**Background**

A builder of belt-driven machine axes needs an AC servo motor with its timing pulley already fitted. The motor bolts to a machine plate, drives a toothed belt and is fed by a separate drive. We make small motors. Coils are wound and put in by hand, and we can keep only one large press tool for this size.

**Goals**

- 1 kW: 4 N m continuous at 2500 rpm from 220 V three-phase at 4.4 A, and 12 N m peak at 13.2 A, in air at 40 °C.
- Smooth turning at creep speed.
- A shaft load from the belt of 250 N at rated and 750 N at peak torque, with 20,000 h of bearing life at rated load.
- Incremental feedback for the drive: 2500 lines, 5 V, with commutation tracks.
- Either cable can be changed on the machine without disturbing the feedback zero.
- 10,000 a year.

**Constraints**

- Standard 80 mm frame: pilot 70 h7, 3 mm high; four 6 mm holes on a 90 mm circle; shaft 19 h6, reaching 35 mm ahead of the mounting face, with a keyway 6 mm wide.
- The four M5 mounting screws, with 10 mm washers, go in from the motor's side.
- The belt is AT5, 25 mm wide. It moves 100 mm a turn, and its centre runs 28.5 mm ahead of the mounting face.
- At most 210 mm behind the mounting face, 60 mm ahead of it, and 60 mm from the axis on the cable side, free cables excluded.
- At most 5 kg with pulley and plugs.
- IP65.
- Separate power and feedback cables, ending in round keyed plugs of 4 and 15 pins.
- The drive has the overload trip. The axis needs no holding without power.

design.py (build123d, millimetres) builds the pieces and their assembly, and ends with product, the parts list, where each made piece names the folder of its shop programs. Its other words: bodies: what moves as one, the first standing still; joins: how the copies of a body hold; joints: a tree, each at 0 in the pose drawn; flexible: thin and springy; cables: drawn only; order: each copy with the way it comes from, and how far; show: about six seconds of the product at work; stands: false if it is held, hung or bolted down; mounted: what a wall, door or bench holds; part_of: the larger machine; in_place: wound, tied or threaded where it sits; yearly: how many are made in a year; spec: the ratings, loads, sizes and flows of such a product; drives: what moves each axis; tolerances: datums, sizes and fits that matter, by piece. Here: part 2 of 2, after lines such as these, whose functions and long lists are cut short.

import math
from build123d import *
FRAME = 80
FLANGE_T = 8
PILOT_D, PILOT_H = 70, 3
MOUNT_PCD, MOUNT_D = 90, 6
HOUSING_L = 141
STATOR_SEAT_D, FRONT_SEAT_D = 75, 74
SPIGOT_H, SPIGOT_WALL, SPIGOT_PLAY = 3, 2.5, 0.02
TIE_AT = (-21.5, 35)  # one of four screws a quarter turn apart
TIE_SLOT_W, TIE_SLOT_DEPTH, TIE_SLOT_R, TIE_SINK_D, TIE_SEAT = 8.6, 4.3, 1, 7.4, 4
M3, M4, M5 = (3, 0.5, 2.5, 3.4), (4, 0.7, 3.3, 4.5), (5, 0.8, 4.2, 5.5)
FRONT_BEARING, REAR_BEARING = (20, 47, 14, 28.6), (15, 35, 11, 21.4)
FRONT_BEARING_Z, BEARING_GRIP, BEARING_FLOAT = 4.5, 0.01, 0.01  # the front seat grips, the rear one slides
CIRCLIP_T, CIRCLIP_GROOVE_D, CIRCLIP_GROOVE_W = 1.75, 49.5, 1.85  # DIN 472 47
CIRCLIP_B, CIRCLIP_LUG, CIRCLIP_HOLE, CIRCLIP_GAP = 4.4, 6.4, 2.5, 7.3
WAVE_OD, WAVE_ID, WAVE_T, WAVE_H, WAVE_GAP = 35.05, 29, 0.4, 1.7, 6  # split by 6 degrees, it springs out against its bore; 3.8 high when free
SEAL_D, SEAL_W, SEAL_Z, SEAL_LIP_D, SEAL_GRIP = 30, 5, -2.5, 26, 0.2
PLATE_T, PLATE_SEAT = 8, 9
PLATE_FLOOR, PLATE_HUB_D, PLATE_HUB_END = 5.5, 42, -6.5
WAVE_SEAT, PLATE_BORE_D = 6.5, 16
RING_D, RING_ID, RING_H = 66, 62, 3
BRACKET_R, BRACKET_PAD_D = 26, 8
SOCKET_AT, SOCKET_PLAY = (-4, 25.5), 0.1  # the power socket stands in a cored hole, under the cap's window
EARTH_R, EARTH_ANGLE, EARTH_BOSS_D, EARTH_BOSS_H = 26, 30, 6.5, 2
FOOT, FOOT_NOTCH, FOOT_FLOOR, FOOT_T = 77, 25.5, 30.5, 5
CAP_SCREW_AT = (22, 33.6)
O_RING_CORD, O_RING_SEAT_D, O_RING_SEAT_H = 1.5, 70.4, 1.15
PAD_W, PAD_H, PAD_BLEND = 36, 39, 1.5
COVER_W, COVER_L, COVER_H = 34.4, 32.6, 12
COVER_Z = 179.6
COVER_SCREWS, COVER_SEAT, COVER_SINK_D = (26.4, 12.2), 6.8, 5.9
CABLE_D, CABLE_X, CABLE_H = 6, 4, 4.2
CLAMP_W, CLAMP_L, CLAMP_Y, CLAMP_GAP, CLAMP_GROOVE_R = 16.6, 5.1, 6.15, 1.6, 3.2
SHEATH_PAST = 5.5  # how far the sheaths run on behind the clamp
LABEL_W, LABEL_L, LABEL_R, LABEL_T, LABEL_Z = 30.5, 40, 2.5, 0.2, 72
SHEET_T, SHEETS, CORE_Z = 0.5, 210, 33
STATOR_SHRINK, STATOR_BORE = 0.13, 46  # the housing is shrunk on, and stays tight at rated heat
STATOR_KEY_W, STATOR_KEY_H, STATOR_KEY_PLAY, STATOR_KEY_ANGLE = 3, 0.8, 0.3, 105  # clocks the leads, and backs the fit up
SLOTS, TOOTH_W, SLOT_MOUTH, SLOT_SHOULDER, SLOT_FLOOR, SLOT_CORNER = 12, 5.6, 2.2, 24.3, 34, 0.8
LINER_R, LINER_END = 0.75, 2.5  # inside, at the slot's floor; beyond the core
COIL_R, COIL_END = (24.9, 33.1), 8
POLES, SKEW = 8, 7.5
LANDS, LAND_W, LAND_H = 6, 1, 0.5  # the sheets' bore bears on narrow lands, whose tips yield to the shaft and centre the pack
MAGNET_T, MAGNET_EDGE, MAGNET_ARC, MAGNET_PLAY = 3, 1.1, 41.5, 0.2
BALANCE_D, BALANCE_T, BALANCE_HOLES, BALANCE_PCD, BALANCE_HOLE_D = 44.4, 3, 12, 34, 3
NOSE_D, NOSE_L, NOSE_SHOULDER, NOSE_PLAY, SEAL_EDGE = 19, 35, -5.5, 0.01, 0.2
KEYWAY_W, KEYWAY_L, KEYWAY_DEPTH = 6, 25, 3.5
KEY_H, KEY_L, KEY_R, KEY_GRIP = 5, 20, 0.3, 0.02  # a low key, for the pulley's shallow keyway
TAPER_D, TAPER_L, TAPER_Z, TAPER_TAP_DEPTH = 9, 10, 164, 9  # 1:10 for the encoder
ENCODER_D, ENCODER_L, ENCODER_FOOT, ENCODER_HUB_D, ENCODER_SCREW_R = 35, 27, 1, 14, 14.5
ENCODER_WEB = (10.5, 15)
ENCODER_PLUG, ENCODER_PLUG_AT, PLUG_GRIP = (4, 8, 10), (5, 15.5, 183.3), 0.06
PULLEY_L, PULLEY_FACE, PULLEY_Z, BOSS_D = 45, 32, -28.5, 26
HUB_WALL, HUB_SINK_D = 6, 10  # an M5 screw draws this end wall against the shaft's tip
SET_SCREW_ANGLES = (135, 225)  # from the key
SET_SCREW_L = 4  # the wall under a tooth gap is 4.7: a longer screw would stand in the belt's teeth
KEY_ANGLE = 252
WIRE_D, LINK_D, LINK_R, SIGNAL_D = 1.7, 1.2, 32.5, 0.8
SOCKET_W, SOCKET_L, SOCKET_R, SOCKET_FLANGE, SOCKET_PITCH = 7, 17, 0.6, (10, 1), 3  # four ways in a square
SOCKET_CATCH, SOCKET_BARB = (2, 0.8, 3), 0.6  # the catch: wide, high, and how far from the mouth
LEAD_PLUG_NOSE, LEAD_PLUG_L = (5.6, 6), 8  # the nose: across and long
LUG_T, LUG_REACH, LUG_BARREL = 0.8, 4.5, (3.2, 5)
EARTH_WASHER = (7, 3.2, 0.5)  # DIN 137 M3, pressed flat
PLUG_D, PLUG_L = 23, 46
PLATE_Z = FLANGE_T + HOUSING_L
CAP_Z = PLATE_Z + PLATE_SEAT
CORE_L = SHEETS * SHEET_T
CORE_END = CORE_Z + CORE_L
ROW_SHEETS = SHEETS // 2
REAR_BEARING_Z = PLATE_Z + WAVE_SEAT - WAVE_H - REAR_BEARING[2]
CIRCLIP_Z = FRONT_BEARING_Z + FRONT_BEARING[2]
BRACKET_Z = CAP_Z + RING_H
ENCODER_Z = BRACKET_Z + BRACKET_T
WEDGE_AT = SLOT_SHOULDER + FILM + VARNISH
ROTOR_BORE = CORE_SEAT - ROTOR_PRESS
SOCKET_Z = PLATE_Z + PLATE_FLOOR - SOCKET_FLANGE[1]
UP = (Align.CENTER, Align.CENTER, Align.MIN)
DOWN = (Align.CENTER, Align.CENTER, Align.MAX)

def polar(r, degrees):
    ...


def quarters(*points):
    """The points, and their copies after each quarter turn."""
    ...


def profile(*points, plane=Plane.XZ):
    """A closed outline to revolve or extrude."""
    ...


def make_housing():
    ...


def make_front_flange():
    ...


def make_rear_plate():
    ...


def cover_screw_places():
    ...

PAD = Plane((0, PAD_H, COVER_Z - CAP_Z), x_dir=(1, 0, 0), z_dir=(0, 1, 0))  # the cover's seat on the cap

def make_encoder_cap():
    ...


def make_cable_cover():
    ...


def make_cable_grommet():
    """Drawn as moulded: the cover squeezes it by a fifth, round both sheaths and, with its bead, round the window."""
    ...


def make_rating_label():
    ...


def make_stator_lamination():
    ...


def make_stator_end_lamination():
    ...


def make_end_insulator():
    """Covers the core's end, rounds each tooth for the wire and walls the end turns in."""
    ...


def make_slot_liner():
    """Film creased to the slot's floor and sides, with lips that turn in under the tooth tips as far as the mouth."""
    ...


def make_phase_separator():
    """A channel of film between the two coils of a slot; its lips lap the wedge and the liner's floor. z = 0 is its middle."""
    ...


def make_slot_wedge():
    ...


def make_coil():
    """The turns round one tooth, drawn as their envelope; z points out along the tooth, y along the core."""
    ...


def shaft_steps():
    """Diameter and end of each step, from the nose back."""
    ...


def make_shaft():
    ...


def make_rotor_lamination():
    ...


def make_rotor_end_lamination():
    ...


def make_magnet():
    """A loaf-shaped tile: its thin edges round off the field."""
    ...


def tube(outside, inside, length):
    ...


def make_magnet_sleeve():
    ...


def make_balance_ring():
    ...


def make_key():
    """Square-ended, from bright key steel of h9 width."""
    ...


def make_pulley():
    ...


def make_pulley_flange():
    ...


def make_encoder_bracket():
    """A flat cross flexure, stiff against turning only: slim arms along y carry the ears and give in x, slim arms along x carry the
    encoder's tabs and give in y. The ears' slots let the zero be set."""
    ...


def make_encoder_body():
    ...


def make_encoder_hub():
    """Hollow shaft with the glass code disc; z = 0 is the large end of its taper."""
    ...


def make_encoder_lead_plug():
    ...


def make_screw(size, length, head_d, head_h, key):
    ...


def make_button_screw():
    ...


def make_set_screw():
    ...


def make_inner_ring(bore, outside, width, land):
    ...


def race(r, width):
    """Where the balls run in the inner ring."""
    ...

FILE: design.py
def make_outer_ring(bore, outside, width, land):
    """With its balls and both seals."""
    lip, seal = land / 2 + 0.05, (outside - (land - bore) * 0.75) / 2
    with BuildPart() as ring:
        revolve(profile((lip, 0.3), (seal, 0.3), (seal, 0), (outside / 2 - 0.6, 0), (outside / 2, 0.6), (outside / 2, width - 0.6), (outside / 2 - 0.6, width),
                        (seal, width), (seal, width - 0.3), (lip, width - 0.3), *reversed(race(lip, width))), Axis.Z)
    return ring.part


def make_circlip():
    outer = CIRCLIP_GROOVE_D / 2
    reach, across = outer - CIRCLIP_LUG + CIRCLIP_HOLE, CIRCLIP_GAP / 2 + CIRCLIP_HOLE
    turn = math.asin(across / reach)
    with BuildPart() as ring:
        with BuildSketch() as flat:
            Circle(outer + CIRCLIP_B)
            with Locations((0, -0.2 * CIRCLIP_B)):
                Circle(outer - 0.8 * CIRCLIP_B, mode=Mode.SUBTRACT)
            with Locations(Rot(0, 0, math.degrees(turn)) * Pos(-CIRCLIP_GAP / 4, -outer)):
                Rectangle(2 * CIRCLIP_HOLE + CIRCLIP_GAP / 2, 2 * CIRCLIP_LUG)
            mirror(about=Plane.YZ)
            Circle(outer, mode=Mode.INTERSECT)
            Rectangle(CIRCLIP_GAP, 2 * outer, align=(Align.CENTER, Align.MAX), mode=Mode.SUBTRACT)
            fillet(flat.vertices(), 0.2 * CIRCLIP_B)
            with Locations(*[(side * across, -reach * math.cos(turn)) for side in (-1, 1)]):
                Circle(CIRCLIP_HOLE / 2, mode=Mode.SUBTRACT)
        extrude(amount=CIRCLIP_T)
    return ring.part


def make_wave_washer():
    wave = (WAVE_H - WAVE_T) / 2
    rims = [Edge.make_spline([(*polar(d / 2, a), wave + wave * math.cos(math.radians(3 * a + 180))) for a in range(WAVE_GAP // 2, 360, WAVE_GAP)]) for d in (WAVE_ID, WAVE_OD)]
    with BuildPart() as washer:
        extrude(Face.make_surface_from_curves(*rims), amount=WAVE_T, dir=(0, 0, 1))
    return washer.part


def make_shaft_seal():
    """The air side lies on z = 0; dust lip, main lip and garter spring."""
    r, out = FRONT_BEARING[0] / 2, (SEAL_D + SEAL_GRIP) / 2
    with BuildPart() as seal:
        revolve(profile((out - 0.35, 0), (out, 0.5), (out, SEAL_W - 0.5), (out - 0.35, SEAL_W), (out - 1.4, SEAL_W), (out - 1.4, 1.4), (r + 1.5, 1.4), (r + 1.3, 2.2),
                        (r + 2.1, 3), (r + 2.1, 3.7), (r + 1.5, 4.7), (r + 1.1, 4.7), (r, 3.6), (r + 0.9, 1), (r, 0.5), (r, 0.2), (r + 1.1, 0)), Axis.Z)
    return seal.part


def make_o_ring():
    with BuildPart() as ring:
        Torus((RING_D + O_RING_CORD) / 2, O_RING_CORD / 2)
    return ring.part


def make_power_socket():
    """Snaps into the rear plate from the winding's side; the leads enter at z = 0, and the plug's latch hooks behind its catch."""
    half, (wide, high, back), plate = SOCKET_W / 2, SOCKET_CATCH, SOCKET_FLANGE[1] + PLATE_SEAT - PLATE_FLOOR + 0.05
    with BuildPart() as socket:
        with BuildSketch():
            RectangleRounded(SOCKET_W, SOCKET_W, SOCKET_R)
        extrude(amount=SOCKET_L)
        Box(SOCKET_FLANGE[0], SOCKET_W - 2 * SOCKET_R, SOCKET_FLANGE[1], align=UP)
        for side in (-1, 1):  # sprung ears
            extrude(profile((side * half, plate), (side * (half + SOCKET_BARB), plate), (side * half, plate + 5), plane=Plane.YZ), 1.5, both=True)
        extrude(profile((half, SOCKET_L - back), (half + high, SOCKET_L - back), (half, SOCKET_L - 1)), wide / 2, both=True)
        with Locations((0, 0, SOCKET_L)):
            add(plug_nose(0.1), mode=Mode.SUBTRACT)
        with GridLocations(SOCKET_PITCH, SOCKET_PITCH, 2, 2):
            Cylinder(WIRE_D / 2 + 0.1, 3, align=UP, mode=Mode.SUBTRACT)
    return socket.part


def plug_nose(play=0):
    """One corner is cut, as a key."""
    across, length = LEAD_PLUG_NOSE
    with BuildPart() as nose:
        with BuildSketch() as outline:
            Rectangle(across + play, across + play)
            chamfer(outline.vertices().sort_by(Axis((0, 0, 0), (1, 1, 0)))[0], 1.2)
        extrude(amount=-length - play)
    return nose.part


def make_power_lead_plug():
    """z = 0 lies on the socket's mouth."""
    half, (wide, high, back) = SOCKET_W / 2, SOCKET_CATCH
    inside, hook = half + high + 0.1, -back - 0.05
    with BuildPart() as plug:
        with BuildSketch():
            RectangleRounded(SOCKET_W, SOCKET_W, SOCKET_R)
        extrude(amount=LEAD_PLUG_L)
        add(plug_nose())
        extrude(profile((half, 6), (half, 4), (inside, 4), (inside, hook), (half + 0.2, hook), (inside, hook - 1.5), (inside + 0.8, hook - 1.5), (inside + 0.8, 6)),
                wide / 2 + 0.5, both=True)  # the latch
        with Locations((0, 0, LEAD_PLUG_L)):
            with GridLocations(SOCKET_PITCH, SOCKET_PITCH, 2, 2):
                Cylinder(WIRE_D / 2 + 0.1, 3, align=DOWN, mode=Mode.SUBTRACT)
    return plug.part


def make_earth_lug():
    """A ring tongue with a straight barrel."""
    across, length = LUG_BARREL
    with BuildPart() as lug:
        with BuildSketch():
            Circle(2.75)
            Rectangle(LUG_REACH + length, across / 2, align=(Align.MIN, Align.CENTER))
            Circle(1.6, mode=Mode.SUBTRACT)
        extrude(amount=LUG_T)
        with Locations(Plane.YZ.offset(LUG_REACH).location * Pos(0, across / 2 + 0.1)):
            Cylinder(across / 2, length, align=UP)
            with Locations((0, 0, length)):
                Cylinder(WIRE_D / 2, 1, align=DOWN, mode=Mode.SUBTRACT)
    return lug.part


def make_earth_washer():
    return tube(*EARTH_WASHER)


def make_cable_plug(pins, pin_d):
    """A round keyed plug with a ribbed coupling ring; the cable enters at z = 0. pins: count on each circle."""
    r = PLUG_D / 2
    with BuildPart() as plug:
        revolve(profile((0, 3), (CABLE_D / 2, 3), (CABLE_D / 2, 0), (5, 0), (6, 10), (8, 12), (9.5, 16), (9.5, PLUG_L - 14), (0, PLUG_L - 14)), Axis.Z)
        with BuildSketch(Plane.XY.offset(PLUG_L - 14)):
            Circle(r)
            with PolarLocations(r, 24):
                Circle(0.7, mode=Mode.SUBTRACT)
        extrude(amount=14)
        with BuildSketch(Plane.XY.offset(PLUG_L)):
            Circle(r - 2.5)
            with Locations((0, r - 2.5)):
                Rectangle(2, 2.4, mode=Mode.SUBTRACT)
        extrude(amount=-9, mode=Mode.SUBTRACT)
        with BuildSketch(Plane.XY.offset(PLUG_L - 9)):
            for radius, count in pins.items():
                with PolarLocations(radius, count, start_angle=90 + 180 / count):
                    Circle(pin_d / 2)
        extrude(amount=7)
    return plug.part


# ---------------------------------------------------------------- places
MOTOR = Location((0, 0, FRAME / 2), (90, 0, 0))
ROTOR = MOTOR * Rot(0, 0, KEY_ANGLE)
COVER = MOTOR * Pos(0, 0, CAP_Z) * PAD.location
FLIP = Rot(180, 0, 0)
FIRST_TOOTH = STATOR_KEY_ANGLE - 360 / SLOTS
EARTH = Pos(*polar(EARTH_R, EARTH_ANGLE), PLATE_Z + PLATE_FLOOR) * Rot(0, 0, EARTH_ANGLE + 95) * FLIP  # on the plate's inner face
PLUGS = {"power": Location((-80, -149, PLUG_D / 2), (90, 0, 0)), "encoder": Location((-108, -139, PLUG_D / 2), (90, 0, 0))}


def at(z, x=0, y=0):
    return MOTOR * Pos(x, y, z)


def on_rotor(z, turn=0):
    return ROTOR * Pos(0, 0, z) * Rot(0, 0, turn)


def magnet_angle(row, pole):
    return (row - 0.5) * SKEW + 360 / POLES * pole


def in_pack(row, k):
    """The place of a rotor pack's k-th sheet, counted from its outer end; the second pack is turned over."""
    return (on_rotor(CORE_END) * FLIP if row else on_rotor(CORE_Z)) * Pos(0, 0, k * SHEET_T)


def radial(turn, r):
    """z points outward at that angle, y along the shaft."""
    return Rot(0, 0, turn) * Plane.YZ.offset(r).location


if __name__ == "__main__":
    stator_sheet, rotor_sheet, insulator, liner, wedge, coil = (make_stator_lamination(), make_rotor_lamination(), make_end_insulator(), make_slot_liner(),
                                                                make_slot_wedge(), make_coil())
    rotor_end, separator = make_rotor_end_lamination(), make_phase_separator()
    magnet, balance, rim, set_screw = make_magnet(), make_balance_ring(), make_pulley_flange(), make_set_screw()
    m4x12, button = make_screw(M4, 12, 7, 4, 3), make_button_screw()
    m3x12, m3x10, m3x6 = (make_screw(M3, length, 5.5, 3, 2.5) for length in (12, 10, 6))
    middle, slots = CORE_Z + CORE_L / 2, [360 / SLOTS * k for k in range(SLOTS)]
    assembly = Compound(children=[
        at(FLANGE_T) * make_housing(),  # Housing-1
        at(0) * make_front_flange(),  # Front flange-1
        at(PLATE_Z) * make_rear_plate(),  # Rear plate-1
        at(CAP_Z) * make_encoder_cap(),  # Encoder cap-1
        COVER * make_cable_cover(),  # Cable cover-1
        COVER * make_cable_grommet(),  # Cable grommet-1
        Pos(0, -LABEL_Z, FRAME) * make_rating_label(),  # Rating label-1
        *[at(CORE_Z + k * SHEET_T) * stator_sheet for k in range(SHEETS - 1)],  # Stator lamination
        at(CORE_END - SHEET_T) * make_stator_end_lamination(),  # Stator end lamination-1
        *[place * insulator for place in (at(CORE_Z) * FLIP, at(CORE_END))],  # End insulator
        *[at(CORE_Z - LINER_END) * Rot(0, 0, turn) * liner for turn in slots],  # Slot liner
        *[at(middle) * Rot(0, 0, turn) * Rot(180 * (k % 2), 0, 0) * separator for k, turn in enumerate(slots)],  # Phase separator
        *[at(middle) * radial(turn, WEDGE_AT) * wedge for turn in slots],  # Slot wedge
        *[at(middle) * radial(FIRST_TOOTH + turn, 0) * coil for turn in slots],  # Stator coil
        on_rotor(0) * make_shaft(),  # Shaft-1
        *[in_pack(row, k) * rotor_sheet for row in (0, 1) for k in range(ROW_SHEETS - 1)],  # Rotor lamination
        *[in_pack(row, ROW_SHEETS - 1) * rotor_end for row in (0, 1)],  # Rotor end lamination
        *[on_rotor(CORE_Z + (row * CORE_L + MAGNET_PLAY) / 2, magnet_angle(row, k)) * magnet for row in (0, 1) for k in range(POLES)],  # Magnet
        on_rotor(CORE_Z - BALANCE_T) * make_magnet_sleeve(),  # Magnet sleeve-1
        *[on_rotor(z) * balance for z in (CORE_Z - BALANCE_T, CORE_END)],  # Balance ring
        on_rotor(FRONT_BEARING_Z) * make_inner_ring(*FRONT_BEARING),  # Front bearing inner ring-1
        at(FRONT_BEARING_Z) * make_outer_ring(*FRONT_BEARING),  # Front bearing outer ring-1
        on_rotor(REAR_BEARING_Z) * make_inner_ring(*REAR_BEARING),  # Rear bearing inner ring-1
        at(REAR_BEARING_Z) * make_outer_ring(*REAR_BEARING),  # Rear bearing outer ring-1
        at(CIRCLIP_Z) * make_circlip(),  # Circlip-1
        at(PLATE_Z + WAVE_SEAT - WAVE_H) * make_wave_washer(),  # Wave washer-1
        at(SEAL_Z) * make_shaft_seal(),  # Shaft seal-1
        at(CAP_Z + O_RING_SEAT_H / 2) * make_o_ring(),  # Cap O-ring-1
        at(BRACKET_Z) * make_encoder_bracket(),  # Encoder bracket-1
        at(ENCODER_Z) * make_encoder_body(),  # Encoder body-1
        on_rotor(TAPER_Z) * make_encoder_hub(),  # Encoder hub-1
        MOTOR * Pos(ENCODER_PLUG_AT) * make_encoder_lead_plug(),  # Encoder lead plug-1
        at(SOCKET_Z, *SOCKET_AT) * make_power_socket(),  # Power socket-1
        at(SOCKET_Z + SOCKET_L, *SOCKET_AT) * make_power_lead_plug(),  # Power lead plug-1
        MOTOR * EARTH * make_earth_lug(),  # Earth lug-1
        on_rotor(KEYWAY_L - NOSE_L - KEYWAY_W / 2 - KEY_L) * Pos(NOSE_D / 2 - KEYWAY_DEPTH + KEY_H / 2, 0) * make_key(),  # Key-1
        on_rotor(PULLEY_Z) * make_pulley(),  # Pulley-1
        *[on_rotor(PULLEY_Z) * side * Pos(0, 0, PULLEY_FACE / 2) * rim for side in (Location(), FLIP)],  # Pulley flange
        *[on_rotor(PULLEY_Z) * radial(turn, NOSE_D / 2 + SET_SCREW_L) * set_screw for turn in SET_SCREW_ANGLES],  # Set screw, thread lock
        on_rotor(-NOSE_L - HUB_WALL) * FLIP * make_screw(M5, 16, 8.5, 5, 4),  # Pulley screw, thread lock-1
        *[at(TIE_SLOT_DEPTH, *xy) * FLIP * m4x12 for xy in quarters(TIE_AT)],  # Front screw
        *[at(PLATE_Z + TIE_SEAT, *xy) * m4x12 for xy in quarters(TIE_AT)],  # Rear screw
        *[at(CAP_Z + FOOT_T, *xy) * m3x10 for xy in quarters(CAP_SCREW_AT)],  # Cap screw
        *[COVER * Pos(*xy, COVER_SEAT) * m3x12 for xy in cover_screw_places()],  # Cover screw
        *[at(ENCODER_Z, side * BRACKET_R) * m3x6 for side in (1, -1)],  # Bracket screw, thread lock
        *[at(BRACKET_Z, 0, side * ENCODER_SCREW_R) * FLIP * button for side in (1, -1)],  # Encoder screw, thread lock
        on_rotor(TAPER_Z + ENCODER_WEB[1]) * m4x12,  # Hub screw, thread lock-1
        MOTOR * EARTH * Pos(0, 0, LUG_T) * make_earth_washer(),  # Earth washer-1
        MOTOR * EARTH * Pos(0, 0, LUG_T + EARTH_WASHER[2]) * button,  # Earth screw-1
        PLUGS["power"] * make_cable_plug({4.5: 4}, 2),  # Power plug-1
        PLUGS["encoder"] * make_cable_plug({6.2: 10, 2.8: 5}, 1),  # Encoder plug-1
    ])


def copies(name, count, first=1):
    return [f"{name}-{k}" for k in range(first, first + count)]


def world(x, y, z):
    """A point of the motor's frame."""
    return [x, -z, FRAME / 2 + y]


def way(point, heading):
    """A cable's point and direction, both in the motor's frame."""
    return ["frame", world(*point), [heading[0], -heading[2], heading[1]]]


def round_way(r, turn, z, along=1, rise=0):
    """A cable's point as it runs round the axis."""
    return way((*polar(r, turn), z), (*polar(along, turn + 90), rise))


def lead(d, finish, *through):
    return {"d": d, "finish": finish, "through": list(through)}


BACK, AHEAD = (0, 0, 1), (0, 0, -1)
COIL_TOP, COIL_MID = CORE_END + COIL_END, sum(COIL_R) / 2
SHEATH_END, SHEATH_Y = COVER_Z - CLAMP_Y + CLAMP_L / 2 + SHEATH_PAST, PAD_H + CABLE_H
GROMMET_FACE = COVER_Z - COVER_L / 2


def socket_way(corner):
    return [middle + side * SOCKET_PITCH / 2 for middle, side in zip(SOCKET_AT, corner)]


def power_core(corner, colour):
    """From the end of the sheath, in a loop down through the window, to its way in the lead plug."""
    (x, y), (across, up) = socket_way(corner), corner
    start = (across * 0.9 - CABLE_X, SHEATH_Y - up * 0.9, SHEATH_END)
    return lead(WIRE_D, colour, way(start, BACK), way((x, (y + start[1]) / 2, SHEATH_END + 7.3 - 1.1 * up), (0, -1, 0)),
                way((x, y, SOCKET_Z + SOCKET_L + LEAD_PLUG_L), AHEAD))


def signal_wire(k):
    """One of the encoder cable's 15 wires, from the end of the sheath to its way in the lead plug."""
    column, row = k % 2 - 0.5, k // 2 - 3.5
    start = (CABLE_X + (k % 4 - 1.5) * 0.9, SHEATH_Y + (k // 4 - 1.5) * 0.9, SHEATH_END)
    x, y, z = ENCODER_PLUG_AT
    return lead(SIGNAL_D, "grey plastic", way(start, BACK), way((x + 2 * column, PAD_H - 2, SHEATH_END + 6.5 + 0.85 * row), (0, -1, 0)),
                way((x + 2 * column, y + ENCODER_PLUG[1] / 2, z + row), (0, -1, 0)))


def phase_wires(k, corner, colour):
    """One phase: the power core, the lead from the socket to the first coil, and the links to the other three."""
    tooth, socket = FIRST_TOOTH + 30 * k, socket_way(corner)
    start = way((*socket, COIL_TOP), BACK) if k == 1 else round_way(math.hypot(*socket) + 1.5, tooth, COIL_TOP + WIRE_D / 2, 1 - k)
    return [
        power_core(corner, colour),
        lead(WIRE_D, colour, start, way((*socket, SOCKET_Z), BACK)),
        *[lead(LINK_D, colour, round_way(COIL_MID + 1, first + 4, COIL_TOP + 0.4, 1, 0.3),
               *[round_way(LINK_R, first + turn, COIL_TOP + 0.9 + 1.4 * k) for turn in (25, 65)], round_way(COIL_MID + 1, first + 86, COIL_TOP + 0.4, 1, -0.3))
          for first in (tooth, tooth + 90, tooth + 180)]]


PHASES = [((1, -1), "red plastic"), ((-1, 1), "yellow plastic"), ((-1, -1), "blue plastic")]  # each with its corner of the socket
EARTH_CORNER, GREEN_YELLOW = (1, 1), "#7fb52a plastic"
LUG_MOUTH = EARTH * Pos(LUG_REACH + LUG_BARREL[1], 0, LUG_BARREL[0] / 2 + 0.1)
CABLES = [
    lead(CABLE_D, "black rubber", way((-CABLE_X, SHEATH_Y, SHEATH_END), AHEAD), way((-CABLE_X, SHEATH_Y, GROMMET_FACE - 2), AHEAD), way((-3, 45, 137), (0, 0.08, -1)),
         way((-17, 46.5, 106), (-1, 0, -0.55)), way((-45, 42, 102), (-1, -0.4, 0)), way((-74, 4, 109), (-0.3, -1, 0.3)),
         ["frame", list(PLUGS["power"].position), [0, -1, 0]]),
    lead(CABLE_D, "black rubber", way((CABLE_X, SHEATH_Y, SHEATH_END), AHEAD), way((CABLE_X, SHEATH_Y, GROMMET_FACE - 1), AHEAD), way((-3, 51.5, 138), (-0.55, 0.3, -1)),
         way((-24, 55, 113), (-1, -0.1, -1)), way((-50, 47, 99), (-1, -0.5, -0.3)), way((-95, 6, 97), (-0.6, -1, 0.25)),
         ["frame", list(PLUGS["encoder"].position), [0, -1, 0]]),
    *[signal_wire(k) for k in range(15)],
    power_core(EARTH_CORNER, GREEN_YELLOW),
    lead(WIRE_D, GREEN_YELLOW, way((*socket_way(EARTH_CORNER), SOCKET_Z), AHEAD), round_way(LINK_R - 3, 82, SOCKET_Z - 4.6, -1),
         way(tuple(LUG_MOUTH.position), (*polar(-1, EARTH_ANGLE + 95), 0))),
    *[wire for k, phase in enumerate(PHASES) for wire in phase_wires(k, *phase)],
    *[lead(LINK_D, "white plastic", round_way(COIL_MID - 1.5, FIRST_TOOTH + 30 * k + 2, COIL_TOP + 0.4, 1, 0.2),  # star point
           round_way(COIL_MID - 1.5, FIRST_TOOTH + 30 * k + 28, COIL_TOP + 0.4, 1, -0.2)) for k in (9, 10)],
]

STATOR_PACK = [*copies("Stator lamination", SHEETS - 1), "Stator end lamination-1"]
ROTOR_PACKS = [[*copies("Rotor lamination", ROW_SHEETS - 1, 1 + row * (ROW_SHEETS - 1)), f"Rotor end lamination-{row + 1}"] for row in (0, 1)]
ROTOR_SHEETS = ROTOR_PACKS[0] + ROTOR_PACKS[1]
FROM_REAR, FROM_FRONT, FROM_ABOVE = [0, -1, 0], [0, 1, 0], [0, 0, 1]


def put(names, side, travel):
    return {"put": [names] if isinstance(names, str) else names, "from": side, "travel": travel}


def stacked(name, pack, side):
    """The die stacks and interlocks the sheets as it blanks them."""
    return {"group": name, "steps": [{"put": pack[:1]}, *[put(sheet, side, 2) for sheet in pack[1:]]]}


def outward(turn):
    x, y = polar(1, turn)
    return [x, 0, y]


def made(folder, material, finish, **more):
    return {"folder": folder, "material": material, "finish": finish, **more}


def thread(size, start, end):
    return {"male": False, "d": size[0], "pitch": size[1], "from": list(start), "to": list(end)}


def band(point, under, over, **more):
    """A round face's limits, from its size as drawn."""
    return {"at": list(point), "size": [under, over], **more}


ENCODER = "incremental encoder 35 mm, 2500 lines with U V W tracks, 5 V 0.2 A, 100 C, 9 mm taper bore"
FRONT_BALL_BEARING, REAR_BALL_BEARING = "deep-groove ball bearing 6204-2RS C3", "deep-groove ball bearing 6202-2RS C3"

product = {
    "name": "AC servo motor with timing pulley",
    "yearly": 10000,
    "pieces": {
        "Housing": made("housing", "aluminium 6063-T6", "#17181a paint"),
        "Front flange": made("front_flange", "aluminium A380", "#17181a paint"),
        "Rear plate": made("rear_plate", "aluminium A380", "#17181a paint"),
        "Encoder cap": made("encoder_cap", "aluminium A380", "#17181a paint"),
        "Cable cover": made("cable_cover", "aluminium A380", "#26292c paint"),
        "Cable grommet": made("cable_grommet", "rubber NBR", "black rubber"),
        "Rating label": made("rating_label", "PET", "white plastic"),
        "Stator lamination": made("stator_lamination", "electrical steel M400-50A", "steel"),
        "Stator end lamination": made("stator_end_lamination", "electrical steel M400-50A", "steel"),
        "End insulator": made("end_insulator", "PBT-GF30 V0", "#e6dfc8 plastic"),
        "Slot liner": made("slot_liner", "PET", "white plastic"),
        "Phase separator": made("phase_separator", "PET", "white plastic"),
        "Slot wedge": made("slot_wedge", "PET", "#d9c48a plastic"),
        "Shaft": made("shaft", "steel C45", "bright steel"),
        "Rotor lamination": made("rotor_lamination", "electrical steel M400-50A", "steel"),
        "Rotor end lamination": made("rotor_end_lamination", "electrical steel M400-50A", "steel"),
        "Balance ring": made("balance_ring", "brass C260", "brass"),
        "Encoder bracket": made("encoder_bracket", "stainless spring steel 301", "stainless steel", flexible=True),
        "Key": made("key", "steel C45", "bright steel"),
        "Pulley": made("pulley", "aluminium 6061-T6", "aluminium", set=True),
        "Pulley flange": made("pulley_flange", "steel DC01", "zinc steel"),
        # wire and tape are bought on the reel; each winding is drawn as one solid
        "Stator coil": {"bought": "enamelled copper wire 2 x 0.6 mm, class F, 34 turns, 220 V 4.4 A", "material": "copper", "finish": "copper", "grams": 43},
        "Magnet": {"bought": "sintered NdFeB arc magnet N38SH, 14.4 x 3 x 52.3, nickel plated", "material": "neodymium", "finish": "nickel", "grams": 13.8},
        "Magnet sleeve": {"bought": "glass-fibre banding tape with resin, 0.3 thick", "material": "glass fibre", "finish": "#c9c27a plastic", "grams": 8.5},
        "Front bearing inner ring": {"bought": FRONT_BALL_BEARING, "material": "bearing steel", "finish": "steel", "grams": 32},
        "Front bearing outer ring": {"bought": FRONT_BALL_BEARING, "material": "bearing steel", "finish": "steel", "grams": 74},
        "Rear bearing inner ring": {"bought": REAR_BALL_BEARING, "material": "bearing steel", "finish": "steel", "grams": 14},
        "Rear bearing outer ring": {"bought": REAR_BALL_BEARING, "material": "bearing steel", "finish": "steel", "grams": 31},
        "Circlip": {"bought": "bore circlip DIN 472 47 x 1.75, groove 49.5 x 1.85", "material": "spring steel", "finish": "blackened spring steel", "grams": 6.5},
        "Wave washer": {"bought": "split wave spring washer for bearing 6202, clings in a 35 bore, 35 x 29 x 0.4, 60 N", "material": "spring steel", "finish": "bright steel", "grams": 0.9,
                        "flexible": True},
        "Shaft seal": {"bought": "rotary shaft seal 20 x 30 x 5, type AS, nbr", "material": "rubber", "finish": "black rubber", "grams": 5},
        "Cap O-ring": {"bought": "ORING 66x1.5"},
        "Encoder body": {"bought": ENCODER, "material": "aluminium", "finish": "#55565a plastic", "grams": 40,
                         "threads": [thread(M3, (0, side * ENCODER_SCREW_R, 0), (0, side * ENCODER_SCREW_R, 7.5)) for side in (1, -1)]},
        "Encoder hub": {"bought": ENCODER, "material": "stainless steel", "finish": "stainless steel", "grams": 18},
        "Encoder lead plug": {"bought": "keyed crimp housing, 15 ways in two rows, 1 mm pitch, 1 A", "material": "PA6", "finish": "white plastic", "grams": 1},
        "Power socket": {"bought": "keyed snap-in panel connector, 4 pins, 3 mm pitch, 600 V 8.5 A, 105 C, V0", "material": "PA6", "finish": "black plastic", "grams": 1.5},
        "Power lead plug": {"bought": "keyed latching crimp connector, 4 ways, 3 mm pitch, 600 V 8.5 A, 105 C, V0", "material": "PA6", "finish": "black plastic", "grams": 1.2},
        "Earth lug": {"bought": "crimp ring terminal M3, 0.5-1.5 mm2", "material": "copper", "finish": "tin", "grams": 0.6},
        "Pulley screw, thread lock": {"bought": "ISO4762 M5x16", "finish": "zinc steel"},
        "Set screw, thread lock": {"bought": "ISO4026 M5x4", "finish": "blackened steel"},
        "Front screw": {"bought": "ISO4762 M4x12", "finish": "zinc steel"},
        "Rear screw": {"bought": "ISO4762 M4x12", "finish": "zinc steel"},
        "Hub screw, thread lock": {"bought": "ISO4762 M4x12", "finish": "zinc steel"},
        "Cap screw": {"bought": "ISO4762 M3x10", "finish": "zinc steel"},
        "Cover screw": {"bought": "ISO4762 M3x12", "finish": "zinc steel"},
        "Bracket screw, thread lock": {"bought": "ISO4762 M3x6", "finish": "zinc steel"},
        "Earth screw": {"bought": "ISO7380 M3x6", "finish": "zinc steel"},
        "Earth washer": {"bought": "DIN137 M3", "finish": "zinc steel"},
        "Encoder screw, thread lock": {"bought": "ISO7380 M3x6", "finish": "zinc steel"},
        "Power plug": {"bought": "round keyed cable plug, 4 pins, 500 V 25 A, IP65", "material": "PA6", "finish": "black plastic", "grams": 22},
        "Encoder plug": {"bought": "round keyed cable plug, 15 pins, 60 V 3 A, IP65", "material": "PA6", "finish": "black plastic", "grams": 22},
    },
    "bodies": {
        "frame": ["Housing-1"],
        "rotor": ["Shaft-1", *ROTOR_SHEETS, *copies("Magnet", 2 * POLES), "Magnet sleeve-1", *copies("Balance ring", 2), "Front bearing inner ring-1",
                  "Rear bearing inner ring-1", "Encoder hub-1", "Hub screw, thread lock-1", "Key-1", "Pulley-1", *copies("Pulley flange", 2),
                  "Pulley screw, thread lock-1", *copies("Set screw, thread lock", 2)],
    },
    "joins": [
        *[[sheet, after, "press"] for pack in (STATOR_PACK, *ROTOR_PACKS) for sheet, after in zip(pack, pack[1:])],  # the interlocks
        *[[sheet, "Housing-1", "press"] for sheet in STATOR_PACK],  # a shrink fit
        *[[sheet, "Shaft-1", "press"] for sheet in ROTOR_SHEETS],  # on the lands; the tabs set the skew, and back the fit up
        *[[ring, "Shaft-1", "press"] for ring in (*copies("Balance ring", 2), "Front bearing inner ring-1", "Rear bearing inner ring-1")],
        # the winding is dipped in varnish and baked
        ["End insulator-1", STATOR_PACK[0], "glue"], ["End insulator-2", STATOR_PACK[-1], "glue"],
        *[[f"Stator coil-{k}", f"End insulator-{end}", "tie"] for k in range(1, SLOTS + 1) for end in (1, 2)],
        *[[f"Slot liner-{k}", other, "glue"] for k in range(1, SLOTS + 1) for other in ("End insulator-1", f"Slot wedge-{k}", f"Phase separator-{k}")],
        *[[f"Magnet-{k + 1}", ROTOR_PACKS[k // POLES][ROW_SHEETS // 2], "glue"] for k in range(2 * POLES)],  # bonded to every sheet of its row
        *[[name, "Magnet sleeve-1", "glue"] for name in (*copies("Magnet", 2 * POLES), *copies("Balance ring", 2))],
        ["Front bearing outer ring-1", "Front flange-1", "press"],  # with retaining compound, which holds the ring when the warm seat opens
        ["Shaft seal-1", "Front flange-1", "press"],
        ["Circlip-1", "Front flange-1", "snap"],
        ["Wave washer-1", "Rear plate-1", "press"],  # by its own spring
        ["Power socket-1", "Rear plate-1", "snap"],
        ["Power lead plug-1", "Power socket-1", "snap"],
        ["Encoder lead plug-1", "Encoder body-1", "press"],  # a friction lock that pulls out by hand
        ["Key-1", "Shaft-1", "press"],
        ["Pulley flange-1", "Pulley-1", "stake"], ["Pulley flange-2", "Pulley-1", "stake"],
        ["Rating label-1", "Housing-1", "glue"],
    ],
    "joints": [{"name": "shaft", "type": "hinge", "on": "frame", "moves": "rotor", "at": world(0, 0, 0), "axis": [0, 1, 0]}],
    "drives": [{"joint": "shaft", "by": ["Stator coil-1", "Magnet-1"], "rated": 4, "peak": 12, "speed": 2500 * 6, "brake": False}],
    # Supply: an outside drive feeds both rails, and has their fuses and the overload trip. Its enable input and supply contactor
    # are the stop circuit; there is no brake.
    # 220 V three-phase, 4.4 A (13.2 A peak): power plug (1 earth, 2 U, 3 V, 4 W), 4 x 0.75 mm2 cable, lead plug, socket, four coils a phase in star.
    # Earth: the green-yellow core passes the socket's fourth way and ends on a lug, screwed to bare metal of the rear plate.
    # 5 V, 0.2 A: encoder plug (1 shield, 2 +5 V, 3 0 V, 4-9 A B Z, 10-15 U V W), shielded pairs, lead plug, encoder.
    "cables": CABLES,  # the leads' spare length, and the cord that laces leads and links to the end turns, are not drawn
    "order": [
        stacked("stator pack", STATOR_PACK, FROM_REAR),
        stacked("front pack", ROTOR_PACKS[0], FROM_REAR),
        stacked("rear pack", ROTOR_PACKS[1], FROM_FRONT),
        {"group": "stator", "steps": [
            {"put": ["@stator pack"]},
            put("End insulator-1", FROM_FRONT, 10),
            put("End insulator-2", FROM_REAR, 10),
            put(copies("Slot liner", SLOTS), FROM_REAR, 122),
            {"put": copies("Stator coil", SLOTS)[::2], "in_place": "wound"},  # every other tooth first
            put(copies("Phase separator", SLOTS), FROM_REAR, 127),
            {"put": copies("Stator coil", SLOTS)[1::2], "in_place": "wound"},
            put(copies("Slot wedge", SLOTS), FROM_REAR, 122)]},
        {"group": "rotor", "steps": [
            {"put": ["Shaft-1"]},
            put("Balance ring-1", FROM_REAR, 152),
            put("@front pack", FROM_REAR, 147),  # both at 180 C
            put("@rear pack", FROM_REAR, 94),
            put("Balance ring-2", FROM_REAR, 45),
            *[put(f"Magnet-{k + 1}", outward(KEY_ANGLE + magnet_angle(*divmod(k, POLES))), 15) for k in range(2 * POLES)],  # north and south in turn
            {"put": ["Magnet sleeve-1"], "in_place": "wound"},
            put(["Rear bearing inner ring-1", "Rear bearing outer ring-1"], FROM_REAR, 40)]},
        {"group": "front end", "steps": [
            {"put": ["Front flange-1"]},
            put(["Front bearing inner ring-1", "Front bearing outer ring-1"], FROM_REAR, 25),
            put("Circlip-1", FROM_REAR, 10),
            put("@rotor", FROM_REAR, 65)]},
        {"group": "rear end", "steps": [
            {"put": ["Rear plate-1"]},
            put("Wave washer-1", FROM_FRONT, 20),
            put("Earth lug-1", FROM_FRONT, 15),
            put("Earth washer-1", FROM_FRONT, 15),
            put("Earth screw-1", FROM_FRONT, 20),
            put("Power socket-1", FROM_FRONT, 30)]},  # with the winding's leads and the earth lead in it
        {"group": "encoder", "steps": [
            {"put": ["Encoder body-1", "Encoder hub-1"]},
            put("Encoder bracket-1", FROM_FRONT, 10),
            put(copies("Encoder screw, thread lock", 2), FROM_FRONT, 10)]},
        {"group": "pulley", "steps": [
            {"put": ["Pulley-1"]},
            put("Pulley flange-1", FROM_REAR, 12),
            put("Pulley flange-2", FROM_FRONT, 12)]},
        {"put": ["Housing-1"]},
        put("@stator", FROM_REAR, 132),  # into the housing at 180 C
        put("@front end", FROM_FRONT, 177),  # both ends of the housing are set in liquid sealant, which is not drawn
        put(copies("Front screw", 4), FROM_FRONT, 20),
        put("@rear end", FROM_REAR, 40),
        put(copies("Rear screw", 4), FROM_REAR, 20),
        put("Shaft seal-1", FROM_FRONT, 42),
        put("@encoder", FROM_REAR, 20),
        put("Hub screw, thread lock-1", FROM_REAR, 25),
        put(copies("Bracket screw, thread lock", 2), FROM_REAR, 40),
        put("Cap O-ring-1", FROM_REAR, 40),
        put("Encoder cap-1", FROM_REAR, 40),
        put(copies("Cap screw", 4), FROM_REAR, 50),
        {"put": ["Power lead plug-1"], "path": [[0, -13.3, 0], [0, 0, 25]]},  # both lead plugs go in through the window
        put("Encoder lead plug-1", FROM_ABOVE, 35),
        put("Cable grommet-1", FROM_ABOVE, 10),  # already threaded on both cables
        put("Cable cover-1", FROM_ABOVE, 15),
        put(copies("Cover screw", 4), FROM_ABOVE, 20),
        put(["Power plug-1", "Encoder plug-1"], FROM_REAR, 20),
        put("Rating label-1", FROM_ABOVE, 15),
        put("Key-1", outward(KEY_ANGLE), 10),
        put("@pulley", FROM_FRONT, 35),
        put("Pulley screw, thread lock-1", FROM_FRONT, 30),
        *[put(f"Set screw, thread lock-{k + 1}", outward(KEY_ANGLE + turn), 12) for k, turn in enumerate(SET_SCREW_ANGLES)],
    ],
    "show": [{"move": {"shaft": 90}, "seconds": 0.8}, {"move": {"shaft": -90}, "seconds": 1}, {"move": {"shaft": 1080}, "seconds": 2.4, "steady": True},
             {"move": {"shaft": 0}, "seconds": 1.8}],

    "tolerances": {
        "Front flange": {"features": [{"at": [PILOT_D / 2, 0, -PILOT_H / 2], "size": "h7", "position": 0.03},
                                      band(((FRONT_BEARING[1] - BEARING_GRIP) / 2, 0, CIRCLIP_Z - 5), -0.015, 0.01, position=0.02),  # 47 M7
                                      {"at": [(FRONT_SEAT_D - SPIGOT_PLAY) / 2, 0, FLANGE_T + SPIGOT_H / 2], "size": "h6", "position": 0.02}]},
        "Housing": {"features": [{"at": [STATOR_SEAT_D / 2, 0, HOUSING_L / 2], "size": "H6"},
                                 {"at": [FRONT_SEAT_D / 2, 0, SPIGOT_H], "size": "H7", "position": 0.03}]},
        "Rear plate": {"features": [band(((REAR_BEARING[1] + BEARING_FLOAT) / 2, 0, 0), 0, 0.016, position=0.02),  # 35 G6
                                    {"at": [(STATOR_SEAT_D - SPIGOT_PLAY) / 2, 0, -SPIGOT_H / 2], "size": "h6", "position": 0.02}]},
        "Shaft": {"features": [*[band((-shaft_steps()[k][0] / 2, 0, shaft_steps()[k][1] - 5), under, over, position=0.015) for k, under, over in (
            (0, -0.003, 0.01),  # nose, 19 h6
            (1, -0.003, 0.006),  # front journal, 20 k5
            (3, -0.005, 0.005),  # core seat
            (5, -0.004, 0.004))],  # rear journal, 15 k5
            {"at": [TAPER_D / 2, 0, TAPER_Z - 1], "position": 0.02}]},
        # both fits of the core sheets hold as punched: the stator's outside, and the circle of the rotor's lands
        "Stator lamination": {"features": [band(((STATOR_SEAT_D + STATOR_SHRINK) / 2, 0, SHEET_T / 2), -0.03, 0.06)]},
        "Rotor lamination": {"features": [band((*polar(ROTOR_BORE / 2, 180 / LANDS), SHEET_T / 2), -0.045, 0.04)]},
        "Pulley": {"features": [{"at": [-NOSE_D / 2, 0, PULLEY_FACE / 2], "size": "H7"}]}},
    "part_of": "belt drive of a machine",  # which has the belt and its guard
    "stands": False,
    "mounted": ["Front flange-1"],
    "spec": {"grams": 4330,
             "volts": 220, "watts": 1000, "ip": 65, "rpm": 2500, "mates": [["Front flange-1", f"PCD {MOUNT_PCD}"]],
             "loads": [{"joint": "shaft", "newton_metres": 12},
                       {"on": "Pulley-1", "newtons": 750, "way": [1, 0, 0], "at": world(0, 0, PULLEY_Z)}]},  # the belt's pull at peak torque
}
